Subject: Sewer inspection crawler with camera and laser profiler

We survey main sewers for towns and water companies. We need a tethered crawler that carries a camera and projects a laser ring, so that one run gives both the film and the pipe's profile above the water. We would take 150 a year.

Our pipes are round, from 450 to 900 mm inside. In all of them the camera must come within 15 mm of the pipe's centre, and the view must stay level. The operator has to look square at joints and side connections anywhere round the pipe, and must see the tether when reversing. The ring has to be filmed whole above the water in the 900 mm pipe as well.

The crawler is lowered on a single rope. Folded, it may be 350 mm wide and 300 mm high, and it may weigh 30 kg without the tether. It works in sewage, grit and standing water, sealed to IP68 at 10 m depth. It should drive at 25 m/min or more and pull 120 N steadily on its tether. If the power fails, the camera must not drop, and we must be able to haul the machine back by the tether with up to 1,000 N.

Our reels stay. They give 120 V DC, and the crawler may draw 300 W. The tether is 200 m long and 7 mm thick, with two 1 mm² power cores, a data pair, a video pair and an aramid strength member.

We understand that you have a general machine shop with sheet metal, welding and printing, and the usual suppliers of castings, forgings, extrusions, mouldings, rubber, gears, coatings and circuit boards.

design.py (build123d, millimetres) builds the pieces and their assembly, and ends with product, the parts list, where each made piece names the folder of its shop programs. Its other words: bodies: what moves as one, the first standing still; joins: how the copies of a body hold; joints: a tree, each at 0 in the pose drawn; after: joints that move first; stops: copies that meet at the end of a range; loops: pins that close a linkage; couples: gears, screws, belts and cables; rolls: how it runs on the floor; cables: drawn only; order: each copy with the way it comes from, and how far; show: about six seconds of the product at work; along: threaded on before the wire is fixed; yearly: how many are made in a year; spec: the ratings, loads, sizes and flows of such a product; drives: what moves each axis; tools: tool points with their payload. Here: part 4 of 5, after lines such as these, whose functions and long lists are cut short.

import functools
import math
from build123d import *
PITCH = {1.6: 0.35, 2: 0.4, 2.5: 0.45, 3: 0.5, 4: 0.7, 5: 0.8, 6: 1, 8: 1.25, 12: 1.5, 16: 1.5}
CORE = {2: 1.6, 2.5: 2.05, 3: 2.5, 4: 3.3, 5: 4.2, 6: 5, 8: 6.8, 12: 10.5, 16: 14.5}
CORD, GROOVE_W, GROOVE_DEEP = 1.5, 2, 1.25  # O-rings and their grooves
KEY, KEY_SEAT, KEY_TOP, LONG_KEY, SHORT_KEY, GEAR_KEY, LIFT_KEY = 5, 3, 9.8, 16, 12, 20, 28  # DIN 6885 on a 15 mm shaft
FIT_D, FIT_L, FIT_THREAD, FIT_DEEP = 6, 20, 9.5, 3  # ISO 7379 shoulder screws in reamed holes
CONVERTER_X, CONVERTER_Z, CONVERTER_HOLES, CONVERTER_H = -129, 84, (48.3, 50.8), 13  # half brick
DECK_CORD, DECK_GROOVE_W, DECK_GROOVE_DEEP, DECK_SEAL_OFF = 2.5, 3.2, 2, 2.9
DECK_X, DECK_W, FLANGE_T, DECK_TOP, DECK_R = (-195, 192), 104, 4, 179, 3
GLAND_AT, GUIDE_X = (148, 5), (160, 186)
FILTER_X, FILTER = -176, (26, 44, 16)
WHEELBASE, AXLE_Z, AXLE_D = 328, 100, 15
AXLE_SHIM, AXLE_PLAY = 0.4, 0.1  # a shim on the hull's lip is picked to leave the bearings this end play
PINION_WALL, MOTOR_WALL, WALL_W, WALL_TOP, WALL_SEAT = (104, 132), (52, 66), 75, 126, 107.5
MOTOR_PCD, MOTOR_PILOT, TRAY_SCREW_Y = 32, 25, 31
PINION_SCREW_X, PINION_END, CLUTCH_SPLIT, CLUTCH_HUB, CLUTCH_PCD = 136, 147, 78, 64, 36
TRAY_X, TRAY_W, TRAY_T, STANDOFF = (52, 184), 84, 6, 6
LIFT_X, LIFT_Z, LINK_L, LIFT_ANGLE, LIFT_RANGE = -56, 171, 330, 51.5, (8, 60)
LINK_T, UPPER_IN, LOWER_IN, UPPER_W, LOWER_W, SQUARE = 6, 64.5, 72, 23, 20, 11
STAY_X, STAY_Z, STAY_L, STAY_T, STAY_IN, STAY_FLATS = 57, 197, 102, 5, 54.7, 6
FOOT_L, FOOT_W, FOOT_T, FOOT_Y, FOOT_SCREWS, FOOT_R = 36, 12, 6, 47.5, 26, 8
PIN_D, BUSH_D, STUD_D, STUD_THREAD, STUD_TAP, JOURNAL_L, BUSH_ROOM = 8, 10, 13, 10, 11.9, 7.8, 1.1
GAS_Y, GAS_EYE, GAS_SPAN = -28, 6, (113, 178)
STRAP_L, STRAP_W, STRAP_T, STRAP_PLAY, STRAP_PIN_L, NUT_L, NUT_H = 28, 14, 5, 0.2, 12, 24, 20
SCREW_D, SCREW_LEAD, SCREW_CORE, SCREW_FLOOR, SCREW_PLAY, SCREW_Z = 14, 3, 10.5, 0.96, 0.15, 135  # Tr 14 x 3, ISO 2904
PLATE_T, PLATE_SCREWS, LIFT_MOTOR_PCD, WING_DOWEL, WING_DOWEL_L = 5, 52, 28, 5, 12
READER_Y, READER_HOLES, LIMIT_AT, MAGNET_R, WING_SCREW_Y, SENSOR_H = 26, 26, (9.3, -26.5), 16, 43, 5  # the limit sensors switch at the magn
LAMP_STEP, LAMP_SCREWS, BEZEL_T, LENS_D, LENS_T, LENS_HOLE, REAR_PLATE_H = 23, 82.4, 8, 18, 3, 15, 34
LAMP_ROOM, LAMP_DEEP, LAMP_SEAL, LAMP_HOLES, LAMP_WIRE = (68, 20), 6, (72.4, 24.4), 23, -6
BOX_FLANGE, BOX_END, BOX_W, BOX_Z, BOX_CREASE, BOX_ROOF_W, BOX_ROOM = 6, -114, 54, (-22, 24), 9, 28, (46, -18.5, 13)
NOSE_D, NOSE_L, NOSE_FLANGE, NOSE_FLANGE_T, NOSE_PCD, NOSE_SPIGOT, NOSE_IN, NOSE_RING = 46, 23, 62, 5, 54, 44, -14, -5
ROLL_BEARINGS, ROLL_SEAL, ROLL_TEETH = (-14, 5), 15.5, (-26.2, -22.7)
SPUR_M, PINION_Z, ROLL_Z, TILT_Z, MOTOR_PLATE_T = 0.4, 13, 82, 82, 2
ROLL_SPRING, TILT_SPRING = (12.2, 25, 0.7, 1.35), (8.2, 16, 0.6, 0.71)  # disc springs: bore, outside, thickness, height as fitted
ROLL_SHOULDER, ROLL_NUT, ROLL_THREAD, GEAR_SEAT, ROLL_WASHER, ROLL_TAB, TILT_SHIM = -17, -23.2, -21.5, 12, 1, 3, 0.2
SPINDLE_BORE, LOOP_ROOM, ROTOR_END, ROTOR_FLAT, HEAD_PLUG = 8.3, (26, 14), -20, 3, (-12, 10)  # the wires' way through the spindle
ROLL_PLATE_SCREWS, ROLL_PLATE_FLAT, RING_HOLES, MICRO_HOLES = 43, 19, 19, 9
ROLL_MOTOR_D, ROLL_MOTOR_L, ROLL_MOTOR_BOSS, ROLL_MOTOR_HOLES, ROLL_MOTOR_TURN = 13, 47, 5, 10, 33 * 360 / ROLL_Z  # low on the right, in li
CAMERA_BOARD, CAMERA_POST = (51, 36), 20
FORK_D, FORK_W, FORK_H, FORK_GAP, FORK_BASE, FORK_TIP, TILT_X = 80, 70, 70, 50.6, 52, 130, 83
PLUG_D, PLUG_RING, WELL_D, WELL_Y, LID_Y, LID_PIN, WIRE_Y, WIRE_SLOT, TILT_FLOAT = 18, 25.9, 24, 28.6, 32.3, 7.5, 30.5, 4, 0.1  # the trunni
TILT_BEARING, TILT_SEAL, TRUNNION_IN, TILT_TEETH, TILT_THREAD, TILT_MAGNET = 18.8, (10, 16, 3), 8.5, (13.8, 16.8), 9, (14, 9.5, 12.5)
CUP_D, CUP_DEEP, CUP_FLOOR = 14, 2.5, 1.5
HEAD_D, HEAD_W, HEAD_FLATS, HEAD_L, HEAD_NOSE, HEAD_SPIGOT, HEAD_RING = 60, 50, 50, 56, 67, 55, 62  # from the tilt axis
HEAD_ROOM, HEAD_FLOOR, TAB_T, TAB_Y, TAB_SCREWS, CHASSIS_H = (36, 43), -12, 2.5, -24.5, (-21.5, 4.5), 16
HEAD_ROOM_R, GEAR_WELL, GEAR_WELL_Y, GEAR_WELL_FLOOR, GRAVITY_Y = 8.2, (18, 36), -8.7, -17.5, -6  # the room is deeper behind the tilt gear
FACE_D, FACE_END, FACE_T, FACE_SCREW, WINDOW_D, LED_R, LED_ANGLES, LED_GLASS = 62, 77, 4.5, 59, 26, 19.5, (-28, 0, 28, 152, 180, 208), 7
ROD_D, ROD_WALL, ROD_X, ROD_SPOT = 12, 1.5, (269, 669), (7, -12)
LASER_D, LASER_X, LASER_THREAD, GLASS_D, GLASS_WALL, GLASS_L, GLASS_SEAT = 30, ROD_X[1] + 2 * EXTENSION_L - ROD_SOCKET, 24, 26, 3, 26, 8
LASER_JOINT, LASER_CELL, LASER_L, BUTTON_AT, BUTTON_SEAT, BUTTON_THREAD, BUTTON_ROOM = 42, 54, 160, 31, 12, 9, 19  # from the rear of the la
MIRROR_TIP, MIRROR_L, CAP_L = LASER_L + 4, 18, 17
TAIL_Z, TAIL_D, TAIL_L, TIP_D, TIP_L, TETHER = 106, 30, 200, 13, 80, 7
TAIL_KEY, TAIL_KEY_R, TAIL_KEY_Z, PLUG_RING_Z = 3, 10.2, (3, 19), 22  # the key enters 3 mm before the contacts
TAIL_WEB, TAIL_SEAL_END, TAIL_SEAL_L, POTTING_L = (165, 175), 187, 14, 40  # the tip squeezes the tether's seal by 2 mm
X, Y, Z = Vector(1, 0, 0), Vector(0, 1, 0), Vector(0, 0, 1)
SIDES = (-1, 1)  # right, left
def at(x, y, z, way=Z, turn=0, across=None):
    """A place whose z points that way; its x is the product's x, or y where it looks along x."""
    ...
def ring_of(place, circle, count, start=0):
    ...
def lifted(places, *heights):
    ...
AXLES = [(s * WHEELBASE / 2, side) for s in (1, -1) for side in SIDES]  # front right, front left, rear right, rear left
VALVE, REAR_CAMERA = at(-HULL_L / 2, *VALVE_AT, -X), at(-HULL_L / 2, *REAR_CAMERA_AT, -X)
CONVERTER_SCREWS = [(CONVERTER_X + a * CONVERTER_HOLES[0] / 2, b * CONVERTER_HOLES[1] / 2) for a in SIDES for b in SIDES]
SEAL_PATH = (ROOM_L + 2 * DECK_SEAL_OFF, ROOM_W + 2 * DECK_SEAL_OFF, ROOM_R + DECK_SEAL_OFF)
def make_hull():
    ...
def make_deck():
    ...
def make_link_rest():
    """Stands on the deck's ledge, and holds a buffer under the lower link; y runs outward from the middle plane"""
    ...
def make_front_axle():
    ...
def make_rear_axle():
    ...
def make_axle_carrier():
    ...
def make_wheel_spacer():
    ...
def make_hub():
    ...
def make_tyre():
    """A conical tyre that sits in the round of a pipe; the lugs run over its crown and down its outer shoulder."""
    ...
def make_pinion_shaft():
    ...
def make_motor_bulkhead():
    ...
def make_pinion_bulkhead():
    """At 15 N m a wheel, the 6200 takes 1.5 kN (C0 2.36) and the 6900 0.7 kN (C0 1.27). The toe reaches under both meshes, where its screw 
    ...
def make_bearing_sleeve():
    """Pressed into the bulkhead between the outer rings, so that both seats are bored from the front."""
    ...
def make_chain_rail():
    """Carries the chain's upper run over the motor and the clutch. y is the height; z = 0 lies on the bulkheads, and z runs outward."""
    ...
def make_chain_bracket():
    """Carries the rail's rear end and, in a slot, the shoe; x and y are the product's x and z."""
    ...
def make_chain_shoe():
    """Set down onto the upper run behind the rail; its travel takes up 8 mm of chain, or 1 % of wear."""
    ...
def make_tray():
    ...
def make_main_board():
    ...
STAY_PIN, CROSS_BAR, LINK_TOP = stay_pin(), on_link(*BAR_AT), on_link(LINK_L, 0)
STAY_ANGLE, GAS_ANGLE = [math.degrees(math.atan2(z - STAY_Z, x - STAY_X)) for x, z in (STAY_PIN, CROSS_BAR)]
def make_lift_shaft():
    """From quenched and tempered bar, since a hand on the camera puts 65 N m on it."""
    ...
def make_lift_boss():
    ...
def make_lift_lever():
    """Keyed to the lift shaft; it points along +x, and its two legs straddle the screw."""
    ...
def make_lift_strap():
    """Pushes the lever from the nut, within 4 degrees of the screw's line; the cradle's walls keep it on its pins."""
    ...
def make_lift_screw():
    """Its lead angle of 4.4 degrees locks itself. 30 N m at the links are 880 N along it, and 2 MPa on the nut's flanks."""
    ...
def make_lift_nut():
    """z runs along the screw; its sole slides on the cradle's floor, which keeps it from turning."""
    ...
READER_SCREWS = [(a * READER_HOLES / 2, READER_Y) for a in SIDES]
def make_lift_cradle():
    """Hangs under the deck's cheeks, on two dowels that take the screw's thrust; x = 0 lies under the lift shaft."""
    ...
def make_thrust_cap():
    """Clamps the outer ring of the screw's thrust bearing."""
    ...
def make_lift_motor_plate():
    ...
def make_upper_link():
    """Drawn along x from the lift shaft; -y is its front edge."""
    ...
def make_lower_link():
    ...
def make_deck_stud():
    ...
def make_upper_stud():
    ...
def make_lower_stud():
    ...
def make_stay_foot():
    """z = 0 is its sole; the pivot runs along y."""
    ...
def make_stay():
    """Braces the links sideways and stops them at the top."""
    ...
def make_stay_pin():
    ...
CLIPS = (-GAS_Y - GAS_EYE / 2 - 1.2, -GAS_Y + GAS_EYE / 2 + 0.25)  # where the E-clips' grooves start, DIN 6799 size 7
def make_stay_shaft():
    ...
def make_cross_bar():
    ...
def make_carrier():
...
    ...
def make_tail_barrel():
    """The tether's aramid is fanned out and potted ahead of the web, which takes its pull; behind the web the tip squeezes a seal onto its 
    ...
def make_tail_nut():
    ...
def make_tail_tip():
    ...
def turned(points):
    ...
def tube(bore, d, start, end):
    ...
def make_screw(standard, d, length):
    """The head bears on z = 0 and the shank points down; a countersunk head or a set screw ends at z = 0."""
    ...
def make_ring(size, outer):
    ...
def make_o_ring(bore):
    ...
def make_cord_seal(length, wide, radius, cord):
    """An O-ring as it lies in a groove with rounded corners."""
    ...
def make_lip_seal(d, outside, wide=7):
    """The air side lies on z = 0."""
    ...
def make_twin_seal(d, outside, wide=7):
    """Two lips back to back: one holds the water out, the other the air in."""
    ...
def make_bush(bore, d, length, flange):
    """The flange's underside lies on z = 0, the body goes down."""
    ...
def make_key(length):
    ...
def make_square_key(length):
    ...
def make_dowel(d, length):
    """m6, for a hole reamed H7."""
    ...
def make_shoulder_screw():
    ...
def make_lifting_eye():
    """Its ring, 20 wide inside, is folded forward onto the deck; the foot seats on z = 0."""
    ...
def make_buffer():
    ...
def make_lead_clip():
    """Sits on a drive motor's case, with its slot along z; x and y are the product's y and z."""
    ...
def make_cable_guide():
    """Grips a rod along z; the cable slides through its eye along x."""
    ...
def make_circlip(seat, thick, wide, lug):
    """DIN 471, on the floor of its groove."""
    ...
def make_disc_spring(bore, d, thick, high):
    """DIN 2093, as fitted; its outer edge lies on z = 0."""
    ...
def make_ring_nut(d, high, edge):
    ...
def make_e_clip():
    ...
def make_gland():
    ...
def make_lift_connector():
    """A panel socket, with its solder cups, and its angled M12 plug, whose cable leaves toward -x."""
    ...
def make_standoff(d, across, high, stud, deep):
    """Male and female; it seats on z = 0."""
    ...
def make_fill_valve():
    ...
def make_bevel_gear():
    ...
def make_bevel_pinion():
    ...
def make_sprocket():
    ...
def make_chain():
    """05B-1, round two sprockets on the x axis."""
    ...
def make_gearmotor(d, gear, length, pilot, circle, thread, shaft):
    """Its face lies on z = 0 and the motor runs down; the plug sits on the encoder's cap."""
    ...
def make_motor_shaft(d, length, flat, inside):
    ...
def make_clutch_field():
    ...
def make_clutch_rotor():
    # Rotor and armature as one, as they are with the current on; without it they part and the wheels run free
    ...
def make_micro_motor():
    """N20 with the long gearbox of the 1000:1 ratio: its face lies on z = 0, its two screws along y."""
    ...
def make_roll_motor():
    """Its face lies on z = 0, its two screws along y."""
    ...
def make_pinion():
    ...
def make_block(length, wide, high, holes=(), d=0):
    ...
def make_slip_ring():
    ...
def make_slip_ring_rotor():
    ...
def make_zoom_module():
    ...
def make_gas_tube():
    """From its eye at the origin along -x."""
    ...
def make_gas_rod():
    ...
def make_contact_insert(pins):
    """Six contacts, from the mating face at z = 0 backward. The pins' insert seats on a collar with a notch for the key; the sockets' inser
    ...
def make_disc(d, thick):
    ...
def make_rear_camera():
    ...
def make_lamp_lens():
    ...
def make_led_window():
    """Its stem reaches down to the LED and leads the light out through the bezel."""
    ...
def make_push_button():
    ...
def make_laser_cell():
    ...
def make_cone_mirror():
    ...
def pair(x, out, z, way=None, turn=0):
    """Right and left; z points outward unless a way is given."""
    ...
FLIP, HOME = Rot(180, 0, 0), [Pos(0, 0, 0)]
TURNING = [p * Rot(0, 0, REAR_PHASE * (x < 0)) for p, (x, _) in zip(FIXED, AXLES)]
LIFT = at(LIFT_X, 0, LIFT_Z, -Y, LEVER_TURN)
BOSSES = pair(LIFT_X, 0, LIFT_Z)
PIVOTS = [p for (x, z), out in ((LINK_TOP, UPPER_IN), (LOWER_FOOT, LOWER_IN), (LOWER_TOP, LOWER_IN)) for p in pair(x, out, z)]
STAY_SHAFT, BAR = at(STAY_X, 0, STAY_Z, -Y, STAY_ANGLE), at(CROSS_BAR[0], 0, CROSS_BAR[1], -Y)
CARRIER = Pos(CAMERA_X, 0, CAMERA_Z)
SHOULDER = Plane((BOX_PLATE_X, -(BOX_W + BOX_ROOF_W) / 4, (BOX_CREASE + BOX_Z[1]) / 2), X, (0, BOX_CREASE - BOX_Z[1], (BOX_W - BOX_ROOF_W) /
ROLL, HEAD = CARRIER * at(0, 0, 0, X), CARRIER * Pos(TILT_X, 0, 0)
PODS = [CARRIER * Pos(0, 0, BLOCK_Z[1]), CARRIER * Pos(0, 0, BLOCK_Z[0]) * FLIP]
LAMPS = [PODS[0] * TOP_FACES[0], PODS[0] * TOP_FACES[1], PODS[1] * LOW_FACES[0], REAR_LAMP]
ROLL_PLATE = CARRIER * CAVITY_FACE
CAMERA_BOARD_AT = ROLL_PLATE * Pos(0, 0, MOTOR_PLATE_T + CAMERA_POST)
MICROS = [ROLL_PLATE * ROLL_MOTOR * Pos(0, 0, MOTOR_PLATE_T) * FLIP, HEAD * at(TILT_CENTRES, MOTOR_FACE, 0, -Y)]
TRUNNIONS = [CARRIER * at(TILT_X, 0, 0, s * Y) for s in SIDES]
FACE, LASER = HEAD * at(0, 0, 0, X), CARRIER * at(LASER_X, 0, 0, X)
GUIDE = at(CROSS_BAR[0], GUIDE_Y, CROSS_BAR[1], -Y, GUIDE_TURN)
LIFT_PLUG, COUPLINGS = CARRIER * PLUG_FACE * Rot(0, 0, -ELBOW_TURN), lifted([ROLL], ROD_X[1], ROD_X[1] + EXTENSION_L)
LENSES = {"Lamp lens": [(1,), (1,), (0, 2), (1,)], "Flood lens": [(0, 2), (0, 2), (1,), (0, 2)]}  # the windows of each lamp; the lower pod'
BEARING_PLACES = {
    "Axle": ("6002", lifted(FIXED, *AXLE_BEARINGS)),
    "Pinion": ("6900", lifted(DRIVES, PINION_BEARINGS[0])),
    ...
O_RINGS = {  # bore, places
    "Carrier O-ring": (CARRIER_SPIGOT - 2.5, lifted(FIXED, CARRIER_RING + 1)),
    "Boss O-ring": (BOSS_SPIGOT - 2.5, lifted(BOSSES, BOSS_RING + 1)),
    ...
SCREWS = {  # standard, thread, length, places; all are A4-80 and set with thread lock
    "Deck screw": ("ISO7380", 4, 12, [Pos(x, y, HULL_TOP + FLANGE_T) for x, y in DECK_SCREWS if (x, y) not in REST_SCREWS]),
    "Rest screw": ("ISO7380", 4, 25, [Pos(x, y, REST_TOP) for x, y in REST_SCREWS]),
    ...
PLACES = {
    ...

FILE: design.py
    "Pivot bush": [p * FLIP for p in PIVOTS], "Pivot washer": lifted(PIVOTS, JOURNAL_L - BUSH_ROOM), "Lift shaft washer": lifted(BOSSES, UPPER_IN + LINK_T), "Cross bar": [BAR],
    "Stay foot": [Pos(STAY_X, s * FOOT_Y, DECK_TOP) for s in SIDES], "Stay bush": pair(STAY_X, FOOT_Y + FOOT_W / 2, STAY_Z), "Stay shaft": [STAY_SHAFT],
    "Stay": pair(STAY_X, STAY_IN + STAY_T / 2, STAY_Z, -Y, STAY_ANGLE), "Stay pin": pair(STAY_PIN[0], 0, STAY_PIN[1]), "Stay washer": pair(STAY_X, STAY_IN + STAY_T, STAY_Z),
    "Gas spring rod": [at(STAY_X, GAS_Y, STAY_Z, -Y, GAS_ANGLE)], "Gas spring tube": [at(CROSS_BAR[0], GAS_Y, CROSS_BAR[1], -Y, GAS_ANGLE)],
    "E-clip": lifted([at(STAY_X, 0, STAY_Z, -Y), BAR], *[z + 0.025 for z in CLIPS]),
    "Gland": [Pos(*GLAND_AT, DECK_TOP)], "Lift connector": [LIFT_PLUG], "Cable guide": [GUIDE],
    "Box plate": [CARRIER * SHOULDER], "Camera desiccant": [CARRIER * Pos(BOX_END + 22, 0, BOX_ROOM[1])], "Camera board": [CAMERA_BOARD_AT], "Camera standoff": ring_of(ROLL_PLATE * Pos(0, 0, MOTOR_PLATE_T), ROLL_PLATE_SCREWS, 2),
    "Carrier": [CARRIER], "Rear box": [CARRIER], "Rear camera": [REAR_CAMERA], "Upper pod": PODS[:1], "Lower pod": PODS[1:], "Lamp bezel": LAMPS[:3], "Rear plate": LAMPS[3:],
    "Lamp board": lifted(LAMPS, -LAMP_DEEP), "Lamp seal": lifted(LAMPS, CORD / 2 - GROOVE_DEEP),
    **{name: [face * LAMP_SPOTS[n] for face, some in zip(lifted(LAMPS, -LENS_T - 0.5), windows) for n in some] for name, windows in LENSES.items()},
    "Roll housing": [ROLL], "Roll spindle": [ROLL], "Roll gear": [ROLL], "Roll seal": lifted([ROLL], ROLL_SEAL), "Roll circlip": lifted([ROLL], NOSE_IN - 1.2), "Roll plate": [ROLL_PLATE],
    "Roll nut": lifted([ROLL], ROLL_NUT - 3), "Roll washer": lifted([ROLL], ROLL_NUT), "Roll spring": [ROLL * Pos(0, 0, ROLL_SHOULDER - ROLL_SPRING[3]) * p for p in (*HOME, FLIP)],
    "Tilt spring": [TRUNNIONS[0] * Pos(0, 0, TILT_GEAR_FACE - TILT_SPRING[3]) * p for p in (*HOME, FLIP)], "Tilt shim": lifted(TRUNNIONS[:1], TRUNNION_IN + CUP_DEEP), "Tilt cup": TRUNNIONS[:1],
    "Slip ring": lifted([ROLL_PLATE], MOTOR_PLATE_T), "Slip ring rotor": [ROLL], "Head plug": lifted([ROLL], HEAD_PLUG[0]),
    "Roll motor": MICROS[:1], "Roll motor shaft": MICROS[:1], "Micro motor": MICROS[1:], "Micro motor shaft": MICROS[1:], "Pinion": MICROS,
    "Trunnion": TRUNNIONS, "Cover pin": [p * Pos(LID_PIN, 0, LID_Y - 3) for p in TRUNNIONS], "Tilt seal": lifted(TRUNNIONS, HEAD_W / 2 - TILT_SEAL[2]), "Cheek washer": lifted(TRUNNIONS, FORK_GAP / 2 - 0.25),

    "Tilt magnet": TRUNNIONS[1:], "Tilt reader": [HEAD * at(HEAD_FLOOR, sum(TILT_MAGNET[1:]) / 2, 0, X)], "Gravity sensor": [HEAD * at(GEAR_WELL_FLOOR, GRAVITY_Y, 0, X)],
    "Fork": [CARRIER], "Trunnion cover": TRUNNIONS, "Tilt gear": TRUNNIONS[:1], "Wire sleeve": TRUNNIONS[1:], "Camera head": [HEAD], "Camera chassis": [HEAD], "Zoom module": [HEAD], "Ring board": lifted([FACE], HEAD_NOSE),
    "Camera bezel": [FACE], "Camera window": lifted([FACE], FACE_END - 3.3), "LED window": [FACE * p * Pos(0, 0, -2.3) for p in LED_SPOTS],
    "Clamp saddle": [CARRIER], "Clamp cap": [CARRIER], "Profiler bar": [CARRIER], "Profiler crank": [CARRIER], "Profiler rod": lifted([ROLL], ROD_X[0]), "Rod coupling": COUPLINGS, "Rod extension": COUPLINGS,
    "Laser base": [LASER], "Laser housing": [LASER], "Laser switch": [LASER * BUTTON], "Contact bush": lifted([LASER], LASER_CELL - 6), "Cell contact": lifted([LASER], LASER_CELL - 4), "Laser cell": lifted([LASER], LASER_CELL + 1), "Laser diode": lifted([LASER], DIODE),
    "Laser glass": lifted([LASER], LASER_L - GLASS_SEAT), "Laser cap": lifted([LASER], CAP_AT), "Cone mirror": lifted([LASER], MIRROR_TIP),
    **{f"{name} {ring} ring": places for name, (_, places) in BEARING_PLACES.items() for ring in ("inner", "outer")},
    **{name: row[-1] for name, row in (O_RINGS | SCREWS).items()},
}


def placed(name, shape=None):
    """The copies of a piece; screws, O-rings and bearings are drawn from their tables."""
    if name in SCREWS:
        shape = make_screw(*SCREWS[name][:3])
    elif name in O_RINGS:
        shape = make_o_ring(O_RINGS[name][0])
    elif shape is None:
        bearing, ring, _ = name.rsplit(" ", 2)
        shape = make_ring(BEARING_PLACES[bearing][0], ring == "outer")
    return [place * shape for place in PLACES[name]]


def copy(name, *numbers):
    """The names of these copies of a piece, or of all."""
    return [f"{name}-{k}" for k in numbers or range(1, len(PLACES[name]) + 1)]


def every(*names):
    return [c for name in names for c in copy(name)]


def share(name, k, parts):
    """The k-th of so many equal shares of a piece's copies."""
    each = len(PLACES[name]) // parts
    return copy(name)[each * (k - 1):each * k]


def lenses(k):
    """The lenses of the k-th lamp."""
    return [c for name, windows in LENSES.items() for c in copy(name)[sum(map(len, windows[:k - 1])):sum(map(len, windows[:k]))]]


# ================================================================ Order of assembly

def put(names, way=None, travel=40):
    step = {"put": [names] if isinstance(names, str) else names}
    return [step | {"from": list(way), "travel": travel} if way else step]


def group(name, steps, way, travel):
    return [{"group": name, "steps": steps}] + put("@" + name, way, travel)


def driven(name, names=None):
    """Screws go in along their own axes; those that point one way share a step."""
    ways = {}
    for c, place in zip(copy(name), PLACES[name]):
        if c in (names or [c]):
            ways.setdefault(tuple(round(v, 4) + 0.0 for v in place.z_axis.direction), []).append(c)
    return [step for way, some in ways.items() for step in put(some, way, SCREWS[name][2] + 8)]


def bearing(name, k, way, travel):
    return put([f"{name} inner ring-{k}", f"{name} outer ring-{k}"], way, travel)


def stretched(names):
    return [{"put": [names] if isinstance(names, str) else names, "in_place": "opened"}]


def axle_name(k):
    return f"Front axle-{k}" if k < 3 else f"Rear axle-{k - 2}"


def inner_key(k):
    return f"Gear key-{k}" if k < 3 else f"Short key-{k - 2}"


def axle_steps(k):
    """The axle is pressed in by both rings of its inner bearing, against a tube anvil that reaches the outer bearing's inner ring through the empty seal bore."""
    out, radial = AXLES[k - 1][1] * Y, TURNING[k - 1].x_axis.direction
    shaft = put(axle_name(k)) + bearing("Axle", 2 * k - 1, -out, 45)
    cartridge = (put(f"Axle carrier-{k}") + bearing("Axle", 2 * k, -out, 40) + group(f"axle shaft {k}", shaft, -out, 90) + put(f"Axle seal-{2 * k - 1}", out, 55)
                 + put(f"Axle seal-{2 * k}", out, 50) + stretched(f"Carrier O-ring-{k}") + put([inner_key(k), f"Long key-{k}"], radial, 30))
    fitted = put(f"Axle shim-{k}", out, 20) + group(f"axle {k}", cartridge, out, 50) + driven("Carrier screw", share("Carrier screw", k, 4))
    if k < 3:
        return fitted + put(f"Sprocket-{k}", -out, 29) + put(f"Bevel gear-{k}", -out, 16) + put(f"Circlip-{k}", -out, 6)
    return [{"put": [f"Sprocket-{k}"], "path": [list(-3 * out), [0, 0, 70]]}] + fitted + put(f"Circlip-{k}", -out, 6)


def wheel_steps(k):
    out = AXLES[k - 1][1] * Y
    wheel = put(f"Hub-{k}") + put(f"Tyre-{k}", -out, 40) + put(f"Wheel spacer-{k}", -out, 30) + driven("Hub screw", share("Hub screw", k, 4))
    return group(f"wheel {k}", wheel, out, 45) + driven("Wheel screw", [f"Wheel screw-{k}"])


def lamp_steps(k):
    out = LAMPS[k - 1].z_axis.direction
    bezel = put("Rear plate-1" if k == 4 else f"Lamp bezel-{k}") + put(lenses(k), out, 20)
    return (put(f"Lamp board-{k}", out, 20) + driven("Lamp board screw", share("Lamp board screw", k, 4)) + put(f"Lamp seal-{k}", out, 10) + group(f"bezel {k}", bezel, out, 20)
            + driven("Lamp screw", share("Lamp screw", k, 4)))


def micro_steps(k, motor):
    out = MICROS[k - 1].z_axis.direction
    return put([f"{motor}-1", f"{motor} shaft-1"], -out, 15) + driven("Micro motor screw", share("Micro motor screw", k, 2)) + put(f"Pinion-{k}", out, 12)


def sided(steps):
    """The same steps on the right (1) and on the left (2)."""
    return [step for k, side in enumerate(SIDES, 1) for step in steps(k, side * Y)]


def order():
    pinions = put("Pinion bulkhead-1") + put(copy("Bearing sleeve"), -X, 25) + sided(lambda k, out: (
        bearing("Pinion", k, -X, 15) + put(f"Pinion shaft-{k}", -X, 50) + bearing("Pinion front", k, X, 35) + put(f"Bevel pinion-{k}", X, 25) + put([f"Clutch field-{k}", f"Clutch rotor-{k}"], -X, 30)))
    motors = put("Motor bulkhead-1") + sided(lambda k, out: put([f"Drive motor-{k}", f"Drive motor shaft-{k}"], -X, 40) + put(share("Lead clip", k, 2), Z, 15)) + driven("Motor screw")
    tensioner = lambda k, out: put(f"Chain bracket-{k}") + put(f"Chain shoe-{k}", out, 10) + put(f"Shoe washer-{k}", -out, 10) + driven("Shoe screw", [f"Shoe screw-{k}"])
    drive = (pinions + driven("Pinion set screw") + driven("Clutch screw") + group("motors", motors, -X, 25)
             + sided(lambda k, out: put(f"Chain rail-{k}", out, 15) + group(f"tensioner {k}", tensioner(k, out), Z, 40)) + driven("Rail screw"))
    socket = put("Tail socket-1") + put("Tail key-1", -X, 30) + put("Socket insert-1", -X, 40) + stretched("Tail O-ring-1")
    hull = (put("Hull-1") + put(every("Wear strip", "Input filter"), Z, 70) + [s for k in (1, 2, 3, 4) for s in axle_steps(k)] + put("Converter-1", Z, 70) + driven("Converter screw")
            + [{"group": "drive", "steps": drive}, {"put": ["@drive"], "path": [[-6, 0, 0], [0, 0, 80]]}] + put(copy("Bulkhead screw"), Z, 60) + driven("Toe screw") + driven("Bracket screw")
            + [{"put": copy("Chain"), "in_place": "threaded"}] + put("Tray-1", Z) + driven("Tray screw") + put(copy("Standoff"), Z, 20)
            + put("Main board-1", Z, 20) + driven("Board screw") + group("socket", socket, -X, 25) + driven("Socket screw") + put(["Fill valve-1", "Rear camera-1"], -X, 20) + put("Deck seal-1", Z, 10))

    nut = put("Lift nut-1") + sided(lambda k, out: put(f"Strap pin-{k}", out, 15))
    lever = put("Lift lever-1") + put("Limit magnet-1", -Y, 10) + sided(lambda k, out: put(f"Strap pin-{k + 2}", out, 15))
    linkage = put("Lift strap-1") + group("nut", nut, Y, 15) + group("lever", lever, Y, 15) + put("Lift strap-2", Y, 15)
    lift_motor = put("Lift motor plate-1") + put(["Lift motor-1", "Lift motor shaft-1"], X, 30) + driven("Lift motor screw")
    cradle = (put("Lift cradle-1") + group("linkage", linkage, Z, 40) + [put("Lift screw-1", X, 120)[0] | {"lead": SCREW_LEAD, "at": [LIFT_X, 0, SCREW_Z]}] + bearing("Screw front", 1, X, 12)
              + bearing("Screw thrust", 1, -X, 25) + put("Thrust nut-1", -X, 12) + put("Thrust cap-1", -X, 12) + driven("Thrust screw") + group("lift motor", lift_motor, X, 30) + driven("Plate screw")
              + driven("Screw set screw") + put("Encoder reader-1", Y, 15) + put(copy("Limit sensor"), -Y, 15) + driven("Sensor screw"))
    shaft = put("Lift shaft-1") + put("Lift key-1", LIFT.x_axis.direction, 15)
    deck = (put("Deck-1") + put(copy("Cradle dowel"), -Z, 15) + put("Desiccant-1", -Z, 50) + group("cradle", cradle, -Z, 60) + driven("Cradle screw") + group("lift shaft", shaft, -Y, 130) + put("Circlip-5", Y, 70) + put("Encoder ring-1", Y, 60)
            + sided(lambda k, out: group(f"boss {k}", put(f"Lift boss-{k}") + put(f"Lift bush-{k}", -out, 20) + put(f"Lift seal-{k}", out, 15) + stretched(f"Boss O-ring-{k}"), out, 40))
            + put(["Gland-1", "Lifting eye-1"], Z, 20))

    stays = (put("Stay shaft-1") + put(["Gas spring rod-1", "Gas spring tube-1"], -Y, 50) + put(copy("E-clip", 1, 2), -X, 15) + sided(lambda k, out: (
        group(f"foot {k}", put(f"Stay foot-{k}") + put(f"Stay bush-{k}", out, 15), out, 25) + group(f"stay {k}", put(f"Stay-{k}") + put(f"Stay pin-{k}", out, 15), out, 15) + put(f"Stay washer-{k}", out, 10))) + driven("Stay screw"))

    roll = (put("Roll housing-1") + bearing("Roll", 2, X, 25) + put("Roll seal-1", X, 15) + stretched("Housing O-ring-1"))
    spindle = (put("Roll spindle-1", X, 55) + bearing("Roll", 1, -X, 55) + put("Roll circlip-1", -X, 55) + put("Roll spring-1", -X, 50) + put("Roll spring-2", -X, 50) + put("Roll gear-1", -X, 50) + put("Roll washer-1", -X, 45) + put("Roll nut-1", -X, 45)
               + stretched("Fork O-ring-1") + put(copy("Fork screw O-ring"), X, 10))
    plate = put("Roll plate-1") + micro_steps(1, "Roll motor") + put(["Slip ring-1", "Slip ring rotor-1"], -X, 20) + driven("Slip ring screw")
    chassis = put("Camera chassis-1") + micro_steps(2, "Micro motor") + put("Zoom module-1", Y, 20) + driven("Zoom screw")
    bezel = put("Camera bezel-1") + put(every("Camera window", "LED window"), X, 10)
    head = put("Camera head-1") + put(["Tilt reader-1", "Gravity sensor-1"], X, 85) + sided(lambda k, out: bearing("Tilt", k, out, 15) + put(f"Tilt seal-{k}", out, 10))
    trunnion = lambda k, out: group(f"trunnion {k}", put(f"Trunnion-{k}") + put("Wire sleeve-1", -out, 25) * (k == 2) + stretched(f"Trunnion O-ring-{k}"), out, 35)
    cover = lambda k, out: group(f"cover {k}", put(f"Trunnion cover-{k}") + put(f"Cover pin-{k}", -out, 10) + stretched(f"Cover O-ring-{k}"), out, 15)
    inside = lambda name, sideways: [{"put": [name], "path": [[0, sideways, 0], [90, 0, 0]]}]  # through the head's open front; the key reaches the screw through the left bearing
    camera = (put("Fork-1", X, 20) + driven("Fork screw") + group("head", head, X, 90) + put(copy("Cheek washer"), Z, 50) + inside("Tilt gear-1", 1.5) + trunnion(1, -Y) + inside("Tilt spring-1", 6) + inside("Tilt spring-2", 6)
              + inside("Tilt shim-1", 4) + inside("Tilt cup-1", 4) + inside("Tilt screw-1", 10) + trunnion(2, Y) + inside("Tilt magnet-1", -5) + sided(cover) + driven("Cover screw")
              + group("chassis", chassis, X, 70) + driven("Chassis screw") + put("Ring board-1", X, 15) + driven("Ring board screw") + stretched("Bezel O-ring-1") + group("camera bezel", bezel, X, 25) + driven("Bezel screw"))
    carrier = (put("Carrier-1") + group("roll", roll, X, 35) + driven("Housing screw") + spindle + [{"put": ["Head plug-1"], "path": [[0, -0.6, 0], [-75, 0, 0]]}] + group("roll plate", plate, -X, 50) + put(copy("Camera standoff"), -X, 40)
               + put("Camera board-1", -X, 35) + driven("Camera board screw") + put("Lift connector-1", Y, 32) + put("Fill valve-2", -Z, 15)
               + put("Pod O-ring-1", Z, 10) + put("Pod O-ring-2", -Z, 10) + group("upper pod", put("Upper pod-1") + lamp_steps(1) + lamp_steps(2), Z, 20) + group("lower pod", put("Lower pod-1") + lamp_steps(3), -Z, 20)
               + driven("Pod screw") + put("Box O-ring-1", -X, 10) + group("box", put("Rear box-1") + put("Box plate-1", -Y, 10) + put("Camera desiccant-1", X, 50), -X, 25) + driven("Box screw") + camera
               + sided(lambda k, out: put([f"Upper stud-{k}", f"Lower stud-{k}"], out, 15)))
    upper = lambda k, out: group(f"upper link {k}", put(f"Upper link-{k}") + put(f"Pivot bush-{k}", -out, 12), out, 20)
    lower = lambda k, out: group(f"lower link {k}", put(f"Lower link-{k}") + put(copy("Pivot bush", k + 2, k + 4), -out, 12), out, 20)
    lift = (sided(lambda k, out: put(f"Deck stud-{k}", out, 15)) + group("stays", stays, Z, 30) + driven("Foot screw") + put("Cross bar-1", -Y, 105) + put(copy("E-clip", 3, 4), -X, 15) + put("Cable guide-1", Y, 40)
            + upper(1, -Y) + group("carrier", carrier, Y, 20) + upper(2, Y) + sided(lambda k, out: put([f"Lift shaft washer-{k}", f"Pivot washer-{k}"], out, 10)) + driven("Lift shaft screw") + driven("Cross bar screw")
            + sided(lower) + sided(lambda k, out: put(copy("Pivot washer", k + 2, k + 4), out, 10)) + driven("Pivot screw"))

    base = put("Laser base-1") + put("Laser switch-1", Z, 25) + put("Contact bush-1", X, 15) + put("Cell contact-1", X, 15) + stretched("Laser O-ring-1")
    laser = (put("Laser housing-1") + put("Laser diode-1", -X, 110) + put("Laser glass-1", X, 15) + group("laser cap", put("Laser cap-1") + put("Cone mirror-1", -X, 20), X, 25)
             + put("Laser cell-1", -X, 90) + group("laser base", base, -X, 25))
    profiler = (put("Profiler bar-1") + put(["Clamp saddle-1", "Profiler crank-1"], Z, 15) + driven("Bar screw") + driven("Crank screw") + put("Profiler rod-1", X, 25)
                + [s for k in (1, 2) for s in put(f"Rod coupling-{k}", X, 35) + put(f"Rod extension-{k}", X, 35)] + group("laser", laser, X, 25) + driven("Rod set screw"))
    plug = (put("Tail barrel-1") + put("Tether seal-1", -X, 30) + put("Tether washer-1", -X, 20) + put("Tail tip-1", -X, 20) + [{"put": ["Tether potting-1"], "in_place": "poured"}]
            + put("Plug insert-1", X, 25) + stretched("Tail O-ring-2"))
    rests = put(copy("Link rest"), Z, 20) + driven("Rest screw") + put(copy("Buffer"), Z, 20)
    return (hull + group("deck", deck, Z, 40) + driven("Deck screw") + rests + lamp_steps(4) + lift + [s for k in (1, 2, 3, 4) for s in wheel_steps(k)] + group("plug", plug, -X, 25) + put("Tail nut-1", -X, 275)
            + group("profiler", profiler, -Z, 50) + put("Clamp cap-1", Z, 45) + driven("Clamp screw"))


if __name__ == "__main__":
    assembly = Compound(children=[
        *placed("Hull", make_hull()),  # Hull
        *placed("Deck", make_deck()),  # Deck
        *placed("Deck seal", make_cord_seal(*SEAL_PATH, DECK_CORD)),  # Deck seal
        *placed("Fill valve", make_fill_valve()),  # Fill valve
        *placed("Desiccant", make_block(40, 30, 10)),  # Desiccant
        *placed("Lifting eye", make_lifting_eye()),  # Lifting eye
        *placed("Link rest", make_link_rest()),  # Link rest
        *placed("Buffer", make_buffer()),  # Buffer
        *placed("Axle carrier", make_axle_carrier()),  # Axle carrier
        *placed("Axle shim", tube(26, 37, 0, AXLE_SHIM)),  # Axle shim
        *placed("Axle seal", make_lip_seal(AXLE_D, 26)),  # Axle seal
        *placed("Front axle", make_front_axle()),  # Front axle
        *placed("Rear axle", make_rear_axle()),  # Rear axle
        *placed("Wheel spacer", make_wheel_spacer()),  # Wheel spacer
        *placed("Hub", make_hub()),  # Hub
        *placed("Tyre", make_tyre()),  # Tyre
        *placed("Sprocket", make_sprocket()),  # Sprocket
        *placed("Bevel gear", make_bevel_gear()),  # Bevel gear
        *placed("Chain", make_chain()),  # Chain
        *placed("Wear strip", make_block(240, 10, 0.5)),  # Wear strip
        *placed("Chain rail", make_chain_rail()),  # Chain rail
        *placed("Chain bracket", make_chain_bracket()),  # Chain bracket
        *placed("Chain shoe", make_chain_shoe()),  # Chain shoe
        *placed("Shoe washer", tube(5.3, 10, 0, 1)),  # Shoe washer
        *placed("Lead clip", make_lead_clip()),  # Lead clip
        *placed("Long key", make_key(LONG_KEY)),  # Long key
        *placed("Gear key", make_square_key(GEAR_KEY)),  # Gear key
        *placed("Short key", make_key(SHORT_KEY)),  # Short key
        *placed("Lift key", make_key(LIFT_KEY)),  # Lift key
        *placed("Circlip", make_circlip(14.3, 1, 2.2, 3.6)),  # Circlip
        *placed("Motor bulkhead", make_motor_bulkhead()),  # Motor bulkhead
        *placed("Pinion bulkhead", make_pinion_bulkhead()),  # Pinion bulkhead
        *placed("Bulkhead screw", make_shoulder_screw()),  # Bulkhead screw
        *placed("Bearing sleeve", make_bearing_sleeve()),  # Bearing sleeve
        *placed("Pinion shaft", make_pinion_shaft()),  # Pinion shaft
        *placed("Bevel pinion", make_bevel_pinion()),  # Bevel pinion
        *placed("Drive motor", make_gearmotor(42, 55, 131, MOTOR_PILOT, MOTOR_PCD, 4, 12)),  # Drive motor
        *placed("Drive motor shaft", make_motor_shaft(12, CLUTCH_SPLIT - MOTOR_WALL[0] - 2, 5, 7.5)),  # Drive motor shaft
        *placed("Clutch field", make_clutch_field()),  # Clutch field
        *placed("Clutch rotor", make_clutch_rotor()),  # Clutch rotor
        *placed("Converter", make_block(57.9, 61, CONVERTER_H, [(x - CONVERTER_X, y) for x, y in CONVERTER_SCREWS], 3.3)),  # Converter
        *placed("Input filter", make_block(*FILTER)),  # Input filter
        *placed("Tray", make_tray()),  # Tray
        *placed("Standoff", make_standoff(3, 5.5, STANDOFF, TRAY_T, 4.5)),  # Standoff
        *placed("Main board", make_main_board()),  # Main board
        *placed("Tail socket", make_tail_socket()),  # Tail socket
        *placed("Tail barrel", make_tail_barrel()),  # Tail barrel
        *placed("Tail nut", make_tail_nut()),  # Tail nut
        *placed("Tail tip", make_tail_tip()),  # Tail tip
        *placed("Socket insert", make_contact_insert(True)),  # Socket insert
        *placed("Plug insert", make_contact_insert(False)),  # Plug insert
        *placed("Tail key", make_dowel(TAIL_KEY, TAIL_KEY_Z[1] - TAIL_KEY_Z[0])),  # Tail key
        *placed("Tether potting", tube(TETHER, CORE[16], 0, POTTING_L)),  # Tether potting
        *placed("Tether seal", tube(TETHER, CORE[16], 0, TAIL_SEAL_L)),  # Tether seal
        *placed("Tether washer", tube(7.4, 14, 0, 1)),  # Tether washer
        *placed("Lift shaft", make_lift_shaft()),  # Lift shaft
        *placed("Lift lever", make_lift_lever()),  # Lift lever
        *placed("Limit magnet", make_disc(4, 2)),  # Limit magnet
        *placed("Encoder ring", tube(AXLE_D, 23.5, 0, 8)),  # Encoder ring
        *placed("Lift boss", make_lift_boss()),  # Lift boss
        *placed("Lift bush", make_bush(AXLE_D + 0.03, 17, 12, 23)),  # Lift bush
        *placed("Lift seal", make_twin_seal(AXLE_D, 26)),  # Lift seal
        *placed("Lift screw", make_lift_screw()),  # Lift screw
        *placed("Lift nut", make_lift_nut()),  # Lift nut
        *placed("Lift strap", make_lift_strap()),  # Lift strap
        *placed("Strap pin", make_dowel(PIN_D, STRAP_PIN_L)),  # Strap pin
        *placed("Lift cradle", make_lift_cradle()),  # Lift cradle
        *placed("Cradle dowel", make_dowel(WING_DOWEL, WING_DOWEL_L)),  # Cradle dowel
        *placed("Thrust cap", make_thrust_cap()),  # Thrust cap
        *placed("Thrust nut", make_ring_nut(10, 7, 1.2)),  # Thrust nut
        *placed("Lift motor plate", make_lift_motor_plate()),  # Lift motor plate
        *placed("Lift motor", make_gearmotor(36, 36, 86, 20, LIFT_MOTOR_PCD, 3, 8)),  # Lift motor
        *placed("Lift motor shaft", make_motor_shaft(8, 20, 3, 7.5)),  # Lift motor shaft
        *placed("Encoder reader", make_block(32, 9, SENSOR_H, [(x, 0) for x, _ in READER_SCREWS], 2.7)),  # Encoder reader
        *placed("Limit sensor", make_block(6, 14, SENSOR_H, [(0, -3)], 2.7)),  # Limit sensor
        *placed("Upper link", make_upper_link()),  # Upper link
        *placed("Lower link", make_lower_link()),  # Lower link
        *placed("Deck stud", make_deck_stud()),  # Deck stud
        *placed("Upper stud", make_upper_stud()),  # Upper stud
        *placed("Lower stud", make_lower_stud()),  # Lower stud
        *placed("Pivot bush", make_bush(PIN_D + 0.03, BUSH_D, 7.5, 15)),  # Pivot bush
        *placed("Pivot washer", tube(4.3, 12, 0, 1)),  # Pivot washer
        *placed("Lift shaft washer", tube(6.4, 18, 0, 1.6)),  # Lift shaft washer
        *placed("Cross bar", make_cross_bar()),  # Cross bar
        *placed("Stay foot", make_stay_foot()),  # Stay foot
        *placed("Stay bush", make_bush(PIN_D + 0.03, BUSH_D, 10, 15)),  # Stay bush
        *placed("Stay shaft", make_stay_shaft()),  # Stay shaft
        *placed("Stay", make_stay()),  # Stay
        *placed("Stay pin", make_stay_pin()),  # Stay pin
        *placed("Stay washer", tube(4.3, 9, 0, 0.8)),  # Stay washer
        *placed("Gas spring rod", make_gas_rod()),  # Gas spring rod
        *placed("Gas spring tube", make_gas_tube()),  # Gas spring tube
        *placed("E-clip", make_e_clip()),  # E-clip
        *placed("Gland", make_gland()),  # Gland
        *placed("Lift connector", make_lift_connector()),  # Lift connector
        *placed("Cable guide", make_cable_guide()),  # Cable guide
        *placed("Box plate", make_box_plate()),  # Box plate
        *placed("Camera desiccant", make_block(24, 20, 6)),  # Camera desiccant
        *placed("Camera board", make_camera_board()),  # Camera board
        *placed("Camera standoff", make_standoff(2.5, 5, CAMERA_POST, 6, 6)),  # Camera standoff
        *placed("Carrier", make_carrier()),  # Carrier
        *placed("Rear box", make_rear_box()),  # Rear box
        *placed("Rear camera", make_rear_camera()),  # Rear camera
        *placed("Upper pod", make_upper_pod()),  # Upper pod
        *placed("Lower pod", make_lower_pod()),  # Lower pod
        *placed("Lamp bezel", make_lamp_bezel()),  # Lamp bezel
        *placed("Rear plate", make_rear_plate()),  # Rear plate
        *placed("Lamp board", make_lamp_board()),  # Lamp board
        *placed("Lamp seal", make_cord_seal(*LAMP_SEAL, LAMP_SEAL[1] / 2, CORD)),  # Lamp seal
        *placed("Lamp lens", make_lamp_lens()),  # Lamp lens
        *placed("Flood lens", make_lamp_lens()),  # Flood lens
        *placed("Roll housing", make_roll_housing()),  # Roll housing
        *placed("Roll spindle", make_roll_spindle()),  # Roll spindle
        *placed("Roll gear", make_roll_gear()),  # Roll gear
        *placed("Roll seal", make_twin_seal(28, 38)),  # Roll seal
        *placed("Roll circlip", make_circlip(23.9, 1.2, 3, 4.4)),  # Roll circlip
        *placed("Roll spring", make_disc_spring(*ROLL_SPRING)),  # Roll spring
        *placed("Roll washer", make_roll_washer()),  # Roll washer
        *placed("Roll nut", make_ring_nut(GEAR_SEAT, 3, 0.3)),  # Roll nut
        *placed("Roll plate", make_roll_plate()),  # Roll plate
        *placed("Slip ring", make_slip_ring()),  # Slip ring
        *placed("Slip ring rotor", make_slip_ring_rotor()),  # Slip ring rotor
        *placed("Head plug", make_disc(7, HEAD_PLUG[1] - HEAD_PLUG[0])),  # Head plug
        *placed("Roll motor", make_roll_motor()),  # Roll motor
        *placed("Roll motor shaft", make_motor_shaft(3, 5.5, 1, 4.5)),  # Roll motor shaft
        *placed("Micro motor", make_micro_motor()),  # Micro motor
        *placed("Micro motor shaft", make_motor_shaft(3, 5.5, 1, 4.5)),  # Micro motor shaft
        *placed("Pinion", make_pinion()),  # Pinion
        *placed("Fork", make_fork()),  # Fork
        *placed("Trunnion cover", make_trunnion_cover()),  # Trunnion cover
        *placed("Trunnion", make_trunnion()),  # Trunnion
        *placed("Cover pin", make_dowel(WIRE_SLOT, 6)),  # Cover pin
        *placed("Tilt seal", make_twin_seal(*TILT_SEAL)),  # Tilt seal
        *placed("Cheek washer", tube(10.2, 24, 0, 0.25)),  # Cheek washer
        *placed("Tilt magnet", tube(8, *TILT_MAGNET)),  # Tilt magnet
        *placed("Tilt reader", make_block(8, 12, 4)),  # Tilt reader
        *placed("Gravity sensor", make_block(12, 12, 3)),  # Gravity sensor
        *placed("Tilt gear", make_tilt_gear()),  # Tilt gear
        *placed("Tilt spring", make_disc_spring(*TILT_SPRING)),  # Tilt spring
        *placed("Tilt shim", tube(8.05, 14, 0, TILT_SHIM)),  # Tilt shim
        *placed("Tilt cup", make_tilt_cup()),  # Tilt cup
        *placed("Wire sleeve", tube(3.4, 4.1, TRUNNION_IN, WIRE_Y - 5)),  # Wire sleeve
        *placed("Camera head", make_camera_head()),  # Camera head
        *placed("Camera chassis", make_camera_chassis()),  # Camera chassis
        *placed("Zoom module", make_zoom_module()),  # Zoom module
        *placed("Ring board", make_ring_board()),  # Ring board
        *placed("Camera bezel", make_camera_bezel()),  # Camera bezel
        *placed("Camera window", make_disc(WINDOW_D, 3)),  # Camera window
        *placed("LED window", make_led_window()),  # LED window
        *placed("Clamp saddle", make_clamp_saddle()),  # Clamp saddle
        *placed("Clamp cap", make_clamp_cap()),  # Clamp cap
        *placed("Profiler bar", make_profiler_bar()),  # Profiler bar
        *placed("Profiler crank", make_profiler_crank()),  # Profiler crank
        *placed("Profiler rod", make_profiler_rod()),  # Profiler rod
        *placed("Rod coupling", make_rod_coupling()),  # Rod coupling
        *placed("Rod extension", make_rod_extension()),  # Rod extension
        *placed("Laser base", make_laser_base()),  # Laser base
        *placed("Laser housing", make_laser_housing()),  # Laser housing
        *placed("Laser switch", make_push_button()),  # Laser switch
        *placed("Contact bush", turned([(2, 0), (8, 0), (8, 6), (4, 6), (4, 2), (2, 2)])),  # Contact bush
        *placed("Cell contact", make_disc(8, 5)),  # Cell contact
        *placed("Laser cell", make_laser_cell()),  # Laser cell
        *placed("Laser diode", make_disc(12, 24)),  # Laser diode
        *placed("Laser glass", tube(GLASS_D - 2 * GLASS_WALL, GLASS_D, 0, GLASS_L)),  # Laser glass
        *placed("Laser cap", make_laser_cap()),  # Laser cap
        *placed("Cone mirror", make_cone_mirror()),  # Cone mirror
        *placed("Axle inner ring"),  # Axle inner ring
        *placed("Axle outer ring"),  # Axle outer ring
        *placed("Pinion inner ring"),  # Pinion inner ring
        *placed("Pinion outer ring"),  # Pinion outer ring
        *placed("Pinion front inner ring"),  # Pinion front inner ring
        *placed("Pinion front outer ring"),  # Pinion front outer ring
        *placed("Screw thrust inner ring"),  # Screw thrust inner ring
        *placed("Screw thrust outer ring"),  # Screw thrust outer ring
        *placed("Screw front inner ring"),  # Screw front inner ring
        *placed("Screw front outer ring"),  # Screw front outer ring
        *placed("Roll inner ring"),  # Roll inner ring
        *placed("Roll outer ring"),  # Roll outer ring
        *placed("Tilt inner ring"),  # Tilt inner ring
        *placed("Tilt outer ring"),  # Tilt outer ring
        *placed("Carrier O-ring"),  # Carrier O-ring
        *placed("Boss O-ring"),  # Boss O-ring
        *placed("Tail O-ring"),  # Tail O-ring
        *placed("Pod O-ring"),  # Pod O-ring
        *placed("Box O-ring"),  # Box O-ring
        *placed("Housing O-ring"),  # Housing O-ring
        *placed("Fork O-ring"),  # Fork O-ring
        *placed("Fork screw O-ring"),  # Fork screw O-ring
        *placed("Cover O-ring"),  # Cover O-ring
        *placed("Trunnion O-ring"),  # Trunnion O-ring
        *placed("Bezel O-ring"),  # Bezel O-ring
        *placed("Laser O-ring"),  # Laser O-ring
        *placed("Deck screw"),  # Deck screw
        *placed("Rest screw"),  # Rest screw
        *placed("Carrier screw"),  # Carrier screw
        *placed("Hub screw"),  # Hub screw
        *placed("Wheel screw"),  # Wheel screw
        *placed("Rail screw"),  # Rail screw
        *placed("Bracket screw"),  # Bracket screw
        *placed("Shoe screw"),  # Shoe screw
        *placed("Motor screw"),  # Motor screw
        *placed("Clutch screw"),  # Clutch screw
        *placed("Toe screw"),  # Toe screw
        *placed("Pinion set screw"),  # Pinion set screw
        *placed("Converter screw"),  # Converter screw
        *placed("Tray screw"),  # Tray screw
        *placed("Board screw"),  # Board screw
        *placed("Socket screw"),  # Socket screw
        *placed("Cradle screw"),  # Cradle screw
        *placed("Plate screw"),  # Plate screw
        *placed("Lift motor screw"),  # Lift motor screw
        *placed("Screw set screw"),  # Screw set screw
        *placed("Thrust screw"),  # Thrust screw
        *placed("Sensor screw"),  # Sensor screw
        *placed("Lift shaft screw"),  # Lift shaft screw
        *placed("Pivot screw"),  # Pivot screw
        *placed("Cross bar screw"),  # Cross bar screw
        *placed("Stay screw"),  # Stay screw
        *placed("Foot screw"),  # Foot screw
        *placed("Pod screw"),  # Pod screw
        *placed("Lamp screw"),  # Lamp screw
        *placed("Lamp board screw"),  # Lamp board screw
        *placed("Box screw"),  # Box screw
        *placed("Housing screw"),  # Housing screw
        *placed("Camera board screw"),  # Camera board screw
        *placed("Slip ring screw"),  # Slip ring screw
        *placed("Micro motor screw"),  # Micro motor screw
        *placed("Fork screw"),  # Fork screw
        *placed("Cover screw"),  # Cover screw
        *placed("Tilt screw"),  # Tilt screw
        *placed("Zoom screw"),  # Zoom screw
        *placed("Chassis screw"),  # Chassis screw
        *placed("Ring board screw"),  # Ring board screw
        *placed("Bezel screw"),  # Bezel screw
        *placed("Clamp screw"),  # Clamp screw
        *placed("Bar screw"),  # Bar screw
        *placed("Crank screw"),  # Crank screw
        *placed("Rod set screw"),  # Rod set screw
    ])


# ================================================================ Product

ALUMINIUM, STAINLESS, FREE_STAINLESS, BLUE, SILVER = "aluminium 6061-T6", "stainless steel 304", "stainless steel 303", "#1489b4 anodised", "aluminium"
WHEELS = ["right front", "left front", "right rear", "left rear"]


def made(material, finish, *names):
    return {name: {"folder": name.lower().replace(" ", "_"), "material": material, "finish": finish} for name in names}


def bought(name, material, finish, grams, **more):
    return {"bought": name, "material": material, "finish": finish, "grams": grams, **more}


def thread(male, d, pitch, start, end):
    return {"male": male, "d": d, "pitch": pitch, "from": list(start), "to": list(end)}


def holes(places, d, deep):
    return [thread(False, d, PITCH[d], p.position, (p * Pos(0, 0, -deep)).position) for p in places]


def axial(male, d, pitch, start, end):
    return [thread(male, d, pitch, (0, 0, start), (0, 0, end))]


DRIVE_MOTOR = "planetary gear motor 42 mm, 24 V 80 W, 66:1, 102 rpm, 5 N m, encoder"
LIFT_MOTOR = "planetary gear motor 36 mm, 24 V 20 W, 60 rpm, 1.5 N m"

MICRO_MOTOR = "micro metal gear motor N20, high power, 12 V 2 W, 1000:1, 35 rpm, 0.08 N m steady, gears good for 0.25 N m, short shaft"
PLANETARY_MOTOR = "planetary gear motor 13 mm, 12 V 2 W, 275:1, 30 rpm, 0.25 N m steady, gears good for 0.45 N m"
CLUTCH, GAS_SPRING, SLIP_RING = "electromagnetic tooth clutch 24 V 6 W, 12 N m, free without power", "gas spring with eyes 6/15, stroke 65, length 178, 100 N", "capsule slip ring, 12 ways, 2 A, with a flat on its rotor"
OTHER_BEARINGS = {"MR128": "ball bearing MR128, 8 x 12 x 2.5", "3200": "double-row angular contact ball bearing 3200, 10 x 30 x 14, C0 4.3 kN"}
PIECES = {
    **made(ALUMINIUM, BLUE, "Hull", "Deck", "Link rest", "Lift boss", "Carrier", "Rear box", "Upper pod", "Lower pod", "Fork", "Camera head"),
    **made(ALUMINIUM, SILVER, "Motor bulkhead", "Pinion bulkhead", "Bearing sleeve", "Chain bracket", "Lift cradle", "Thrust cap", "Lift motor plate", "Lamp bezel", "Rear plate", "Roll plate", "Camera chassis"),
    **made(ALUMINIUM, "#cfd8cc anodised", "Hub"),
    **made(ALUMINIUM, "#26282a anodised", "Clamp saddle", "Clamp cap", "Laser base", "Laser housing", "Laser cap"),
    **made(ALUMINIUM, "#7d8284 anodised", "Profiler bar", "Profiler crank", "Rod coupling", "Rod extension"),
    **made(FREE_STAINLESS, "stainless steel", "Axle carrier", "Wheel spacer", "Deck stud", "Upper stud", "Lower stud", "Stay foot", "Stay shaft", "Cross bar",
           "Roll housing", "Roll spindle", "Trunnion", "Trunnion cover", "Tilt cup", "Camera bezel", "Tail socket", "Tail barrel", "Tail tip"),
    **made(STAINLESS, "stainless steel", "Upper link", "Lower link", "Stay", "Profiler rod", "Box plate", "Roll washer"),
    **made("stainless steel 420", "stainless steel", "Front axle", "Rear axle", "Lift shaft"),
    **made("alloy steel 42CrMo4", "steel", "Pinion shaft", "Lift screw", "Lift lever"),
    **made("phosphor bronze", "bronze", "Lift nut", "Lift strap", "Chain shoe", "Stay pin"),
    **made("brass C360", "brass", "Roll gear", "Tilt gear"),
    **made("brass C360", "nickel", "Tail nut"),
    **made("rubber NBR", "black rubber", "Tyre"),
    **made("acetal (POM)", "white plastic", "Tray", "Chain rail"),
    **made("FR4", "green", "Main board", "Camera board"),
    **made("FR4", "white", "Lamp board", "Ring board"),
    **{name: {"bought": f"{standard} M{d}x{length}", "finish": "stainless steel"} for name, (standard, d, length, _) in SCREWS.items()},
    **{name: {"bought": f"ORING {bore:g}x{CORD}"} for name, (bore, _) in O_RINGS.items()},
    **{f"{name} {ring} ring": {"bought": OTHER_BEARINGS.get(size, f"BEARING {size}"), "material": "steel", "finish": "steel"} for name, (size, _) in BEARING_PLACES.items() for ring in ("inner", "outer")},
    "Micro motor screw": bought("countersunk screw DIN 965 M1.6 x 4", "stainless steel", "stainless steel", 0.1, threads=axial(True, 1.6, PITCH[1.6], -0.7, -4)),
    "Deck seal": bought("O-ring cord 2.5 mm, NBR, spliced", "rubber NBR", "black rubber", 6),
    "Lamp seal": bought("O-ring 53 x 1.5, NBR", "rubber NBR", "black rubber", 0.4),
    "Axle seal": bought("rotary shaft seal 15 x 26 x 7, type A, nbr, stainless spring", "rubber", "black rubber", 5.5),
    "Lift seal": bought("rotary shaft seal 15 x 26 x 7, twin lips opposed, nbr, stainless springs", "rubber", "black rubber", 5.5),
    "Roll seal": bought("rotary shaft seal 28 x 38 x 7, twin lips opposed, nbr, stainless springs", "rubber", "black rubber", 8),
    "Tilt seal": bought("rotary shaft seal 10 x 16 x 3, twin lips opposed, nbr", "rubber", "black rubber", 0.5),
    "Tether seal": bought("gland sealing ring for 7 mm cable, 14.5 x 14 when free, NBR", "rubber NBR", "black rubber", 2),
    "Tether washer": bought("pressure washer 7.4 x 14 x 1", "stainless steel", "stainless steel", 0.9),
    "Tether potting": bought("epoxy potting resin", "epoxy", "black plastic", 6),
    "Fill valve": bought("Schrader fill valve M8 with cap and seal", "brass", "nickel", 9, threads=axial(True, 8, 1.25, 0, -9)),
    "Desiccant": bought("self-adhesive silica gel canister 10 g", "aluminium", "aluminium", 14),
    "Camera desiccant": bought("self-adhesive silica gel canister 2 g", "aluminium", "aluminium", 3),
    "Lifting eye": bought("folding swivel lifting ring M8, 150 kg, stainless A2", "stainless steel", "stainless steel", 40, threads=axial(True, 8, 1.25, 0, -13)),
    "Buffer": bought("domed rubber buffer 15 mm with a stainless M4 x 10 stud, NBR", "rubber NBR", "black rubber", 4, threads=axial(True, 4, 0.7, 0, -10)),
    "Bulkhead screw": bought("shoulder screw ISO 7379 6 x 20, M5", "steel", "blackened steel", 8, threads=axial(True, 5, 0.8, -FIT_L, -FIT_L - FIT_THREAD)),
    "Shoe washer": {"bought": "ISO7089 M5", "finish": "stainless steel"},
    "Lead clip": bought("self-adhesive saddle clip for two 4 mm leads", "PA6", "white plastic", 0.7),
    "Cable guide": bought("swivel clip for 8 mm rod and 6 mm cable", "PA6", "black plastic", 1.5),
    **{name: bought(f"dowel pin ISO 8734 {size}, m6, hardened stainless", "stainless steel 420", "steel", grams)
       for name, size, grams in (("Strap pin", "8 x 12", 4.7), ("Cradle dowel", "5 x 12", 1.8), ("Cover pin", "4 x 6", 0.6), ("Tail key", "3 x 16", 0.9))},
    "Sprocket": bought("sprocket 05B-1, 16 teeth, bore 15, keyway 5", "steel C45", "steel", 56),
    "Chain": bought("roller chain 05B-1, simplex, 98 pitches", "steel", "grey steel", 140),
    "Wear strip": bought("self-adhesive nylon wear tape 10 x 0.5, 240 long", "PA6", "white plastic", 1.4),
    "Bevel gear": bought("bevel gear, module 1.5, 30 teeth, case-hardened, bore 15, keyway 5", "case-hardening steel 16MnCr5", "blackened steel", 67),
    "Bevel pinion": bought("bevel pinion, module 1.5, 15 teeth, case-hardened, bore 8 with a flat", "case-hardening steel 16MnCr5", "blackened steel", 26, threads=holes([at(0, 8.5, WHEELBASE / 2 - PINION_SCREW_X, Y)], 4, 5.5)),
    "Long key": bought("parallel key DIN6885 A 5 x 5 x 16, stainless A4", "stainless steel 316", "stainless steel", 2.9),
    "Gear key": bought("parallel key DIN6885 B 5 x 5 x 20, square ends, steel C45", "steel C45", "steel", 3.9),
    "Short key": bought("parallel key DIN6885 A 5 x 5 x 12, steel C45", "steel C45", "steel", 2.1),
    "Lift key": bought("parallel key DIN6885 A 5 x 5 x 28, steel C45", "steel C45", "steel", 5.3),
    "Circlip": bought("shaft circlip DIN 471 15 x 1, groove 14.3 x 1.1", "spring steel", "blackened steel", 0.7, flexible=True),
    "Roll circlip": bought("shaft circlip DIN 471 25 x 1.2, groove 23.9 x 1.3", "spring steel", "blackened steel", 1.9, flexible=True),
    "Roll nut": bought("slotted ring or lock nut M12x1, 4 slots, 18 x 3", "brass", "nickel", 3.5, threads=axial(False, GEAR_SEAT, 1, 0, 3)),
    "Thrust nut": bought("self-locking slotted ring nut M10x1, 4 slots, 18 x 7", "steel", "zinc steel", 8, threads=axial(False, 10, 1, 0, 7)),
    "Axle shim": bought("shim ring DIN 988 26 x 37, 0.1 to 0.7 as picked", "steel", "steel", 1.7),
    "Tilt shim": bought("shim ring DIN 988 8 x 14, 0.1 to 0.4 as picked", "steel", "steel", 0.2),
    "Cheek washer": bought("thrust washer 10.2 x 24 x 0.25, nylon", "PA6", "black plastic", 0.1),
    "Roll spring": bought("disc spring DIN 2093 C, 25 x 12.2 x 0.7, 1.6 high when free", "spring steel 51CrV4", "blackened steel", 2.05, flexible=True),
    "Tilt spring": bought("disc spring DIN 2093 B, 16 x 8.2 x 0.6, 1.05 high when free", "spring steel 51CrV4", "blackened steel", 0.7, flexible=True),
    "E-clip": {"bought": "DIN6799 7", "finish": "stainless steel"},
    "Drive motor": bought(DRIVE_MOTOR, "steel", "blackened steel", 950, threads=holes(ring_of(Pos(0, 0, 0), MOTOR_PCD, 4, 45), 4, 8)),
    "Drive motor shaft": bought(DRIVE_MOTOR, "steel C45", "steel", 33),
    "Lift motor": bought(LIFT_MOTOR, "steel", "grey zinc steel", 420, threads=holes(ring_of(Pos(0, 0, 0), LIFT_MOTOR_PCD, 4, 45), 3, 8)),
    "Lift motor shaft": bought(LIFT_MOTOR, "steel C45", "steel", 10),
    "Micro motor": bought(MICRO_MOTOR, "steel", "nickel", 13, threads=holes(ring_of(Pos(0, 0, 0), MICRO_HOLES, 2, 90), 1.6, 3.2)),
    "Micro motor shaft": bought(MICRO_MOTOR, "steel", "steel", 0.5),
    "Roll motor": bought(PLANETARY_MOTOR, "steel", "nickel", 36, threads=holes(ring_of(Pos(0, 0, 0), ROLL_MOTOR_HOLES, 2, 90), 1.6, 3.2)),
    "Roll motor shaft": bought(PLANETARY_MOTOR, "steel", "steel", 0.5),
    "Pinion": bought("spur pinion, module 0.4, 13 teeth, hardened, bore 3 with a flat", "steel", "steel", 0.4),
    "Clutch field": bought(CLUTCH, "steel", "zinc steel", 130, threads=holes(ring_of(Pos(0, 0, PINION_WALL[0]), CLUTCH_PCD, 2, 90), 3, 8)),
    "Clutch rotor": bought(CLUTCH, "steel", "steel", 180),
    "Converter": bought("half-brick DC converter 43 to 160 V in, 24 V out, 500 W", "aluminium", "black plastic", 95),
    "Input filter": bought("potted DC input filter with surge clamp and bulk capacitor, 160 V 10 A", "aluminium", "black plastic", 35),
    "Standoff": bought("male-female hexagon standoff M3 x 6 + 6, 5.5 across flats, brass", "brass", "brass", 1.41, threads=axial(True, 3, 0.5, -0.75, -TRAY_T) + axial(False, 3, 0.5, STANDOFF, STANDOFF - 4.5)),
    "Camera standoff": bought("male-female hexagon standoff M2.5 x 20 + 6, 5 across flats, brass", "brass", "brass", 3.6, threads=axial(True, 2.5, 0.45, -0.75, -6) + axial(False, 2.5, 0.45, CAMERA_POST, CAMERA_POST - 6)),
    "Socket insert": bought("keyed six-pin connector insert, 16 mm, 250 V 10 A", "PBT", "black plastic", 8),
    "Plug insert": bought("keyed six-socket connector insert, 16 mm, 250 V 10 A", "PBT", "black plastic", 8),
    "Limit magnet": {"bought": "MAGNET 4x2"},
    "Encoder ring": bought("magnetic encoder ring 23.5, bore 15, absolute", "steel", "blackened steel", 15),
    "Encoder reader": bought("magnetic encoder reader, 5 V, absolute 14 bit", "PA6", "black plastic", 5),
    "Limit sensor": bought("Hall limit sensor 5 V", "PA6", "black plastic", 1),
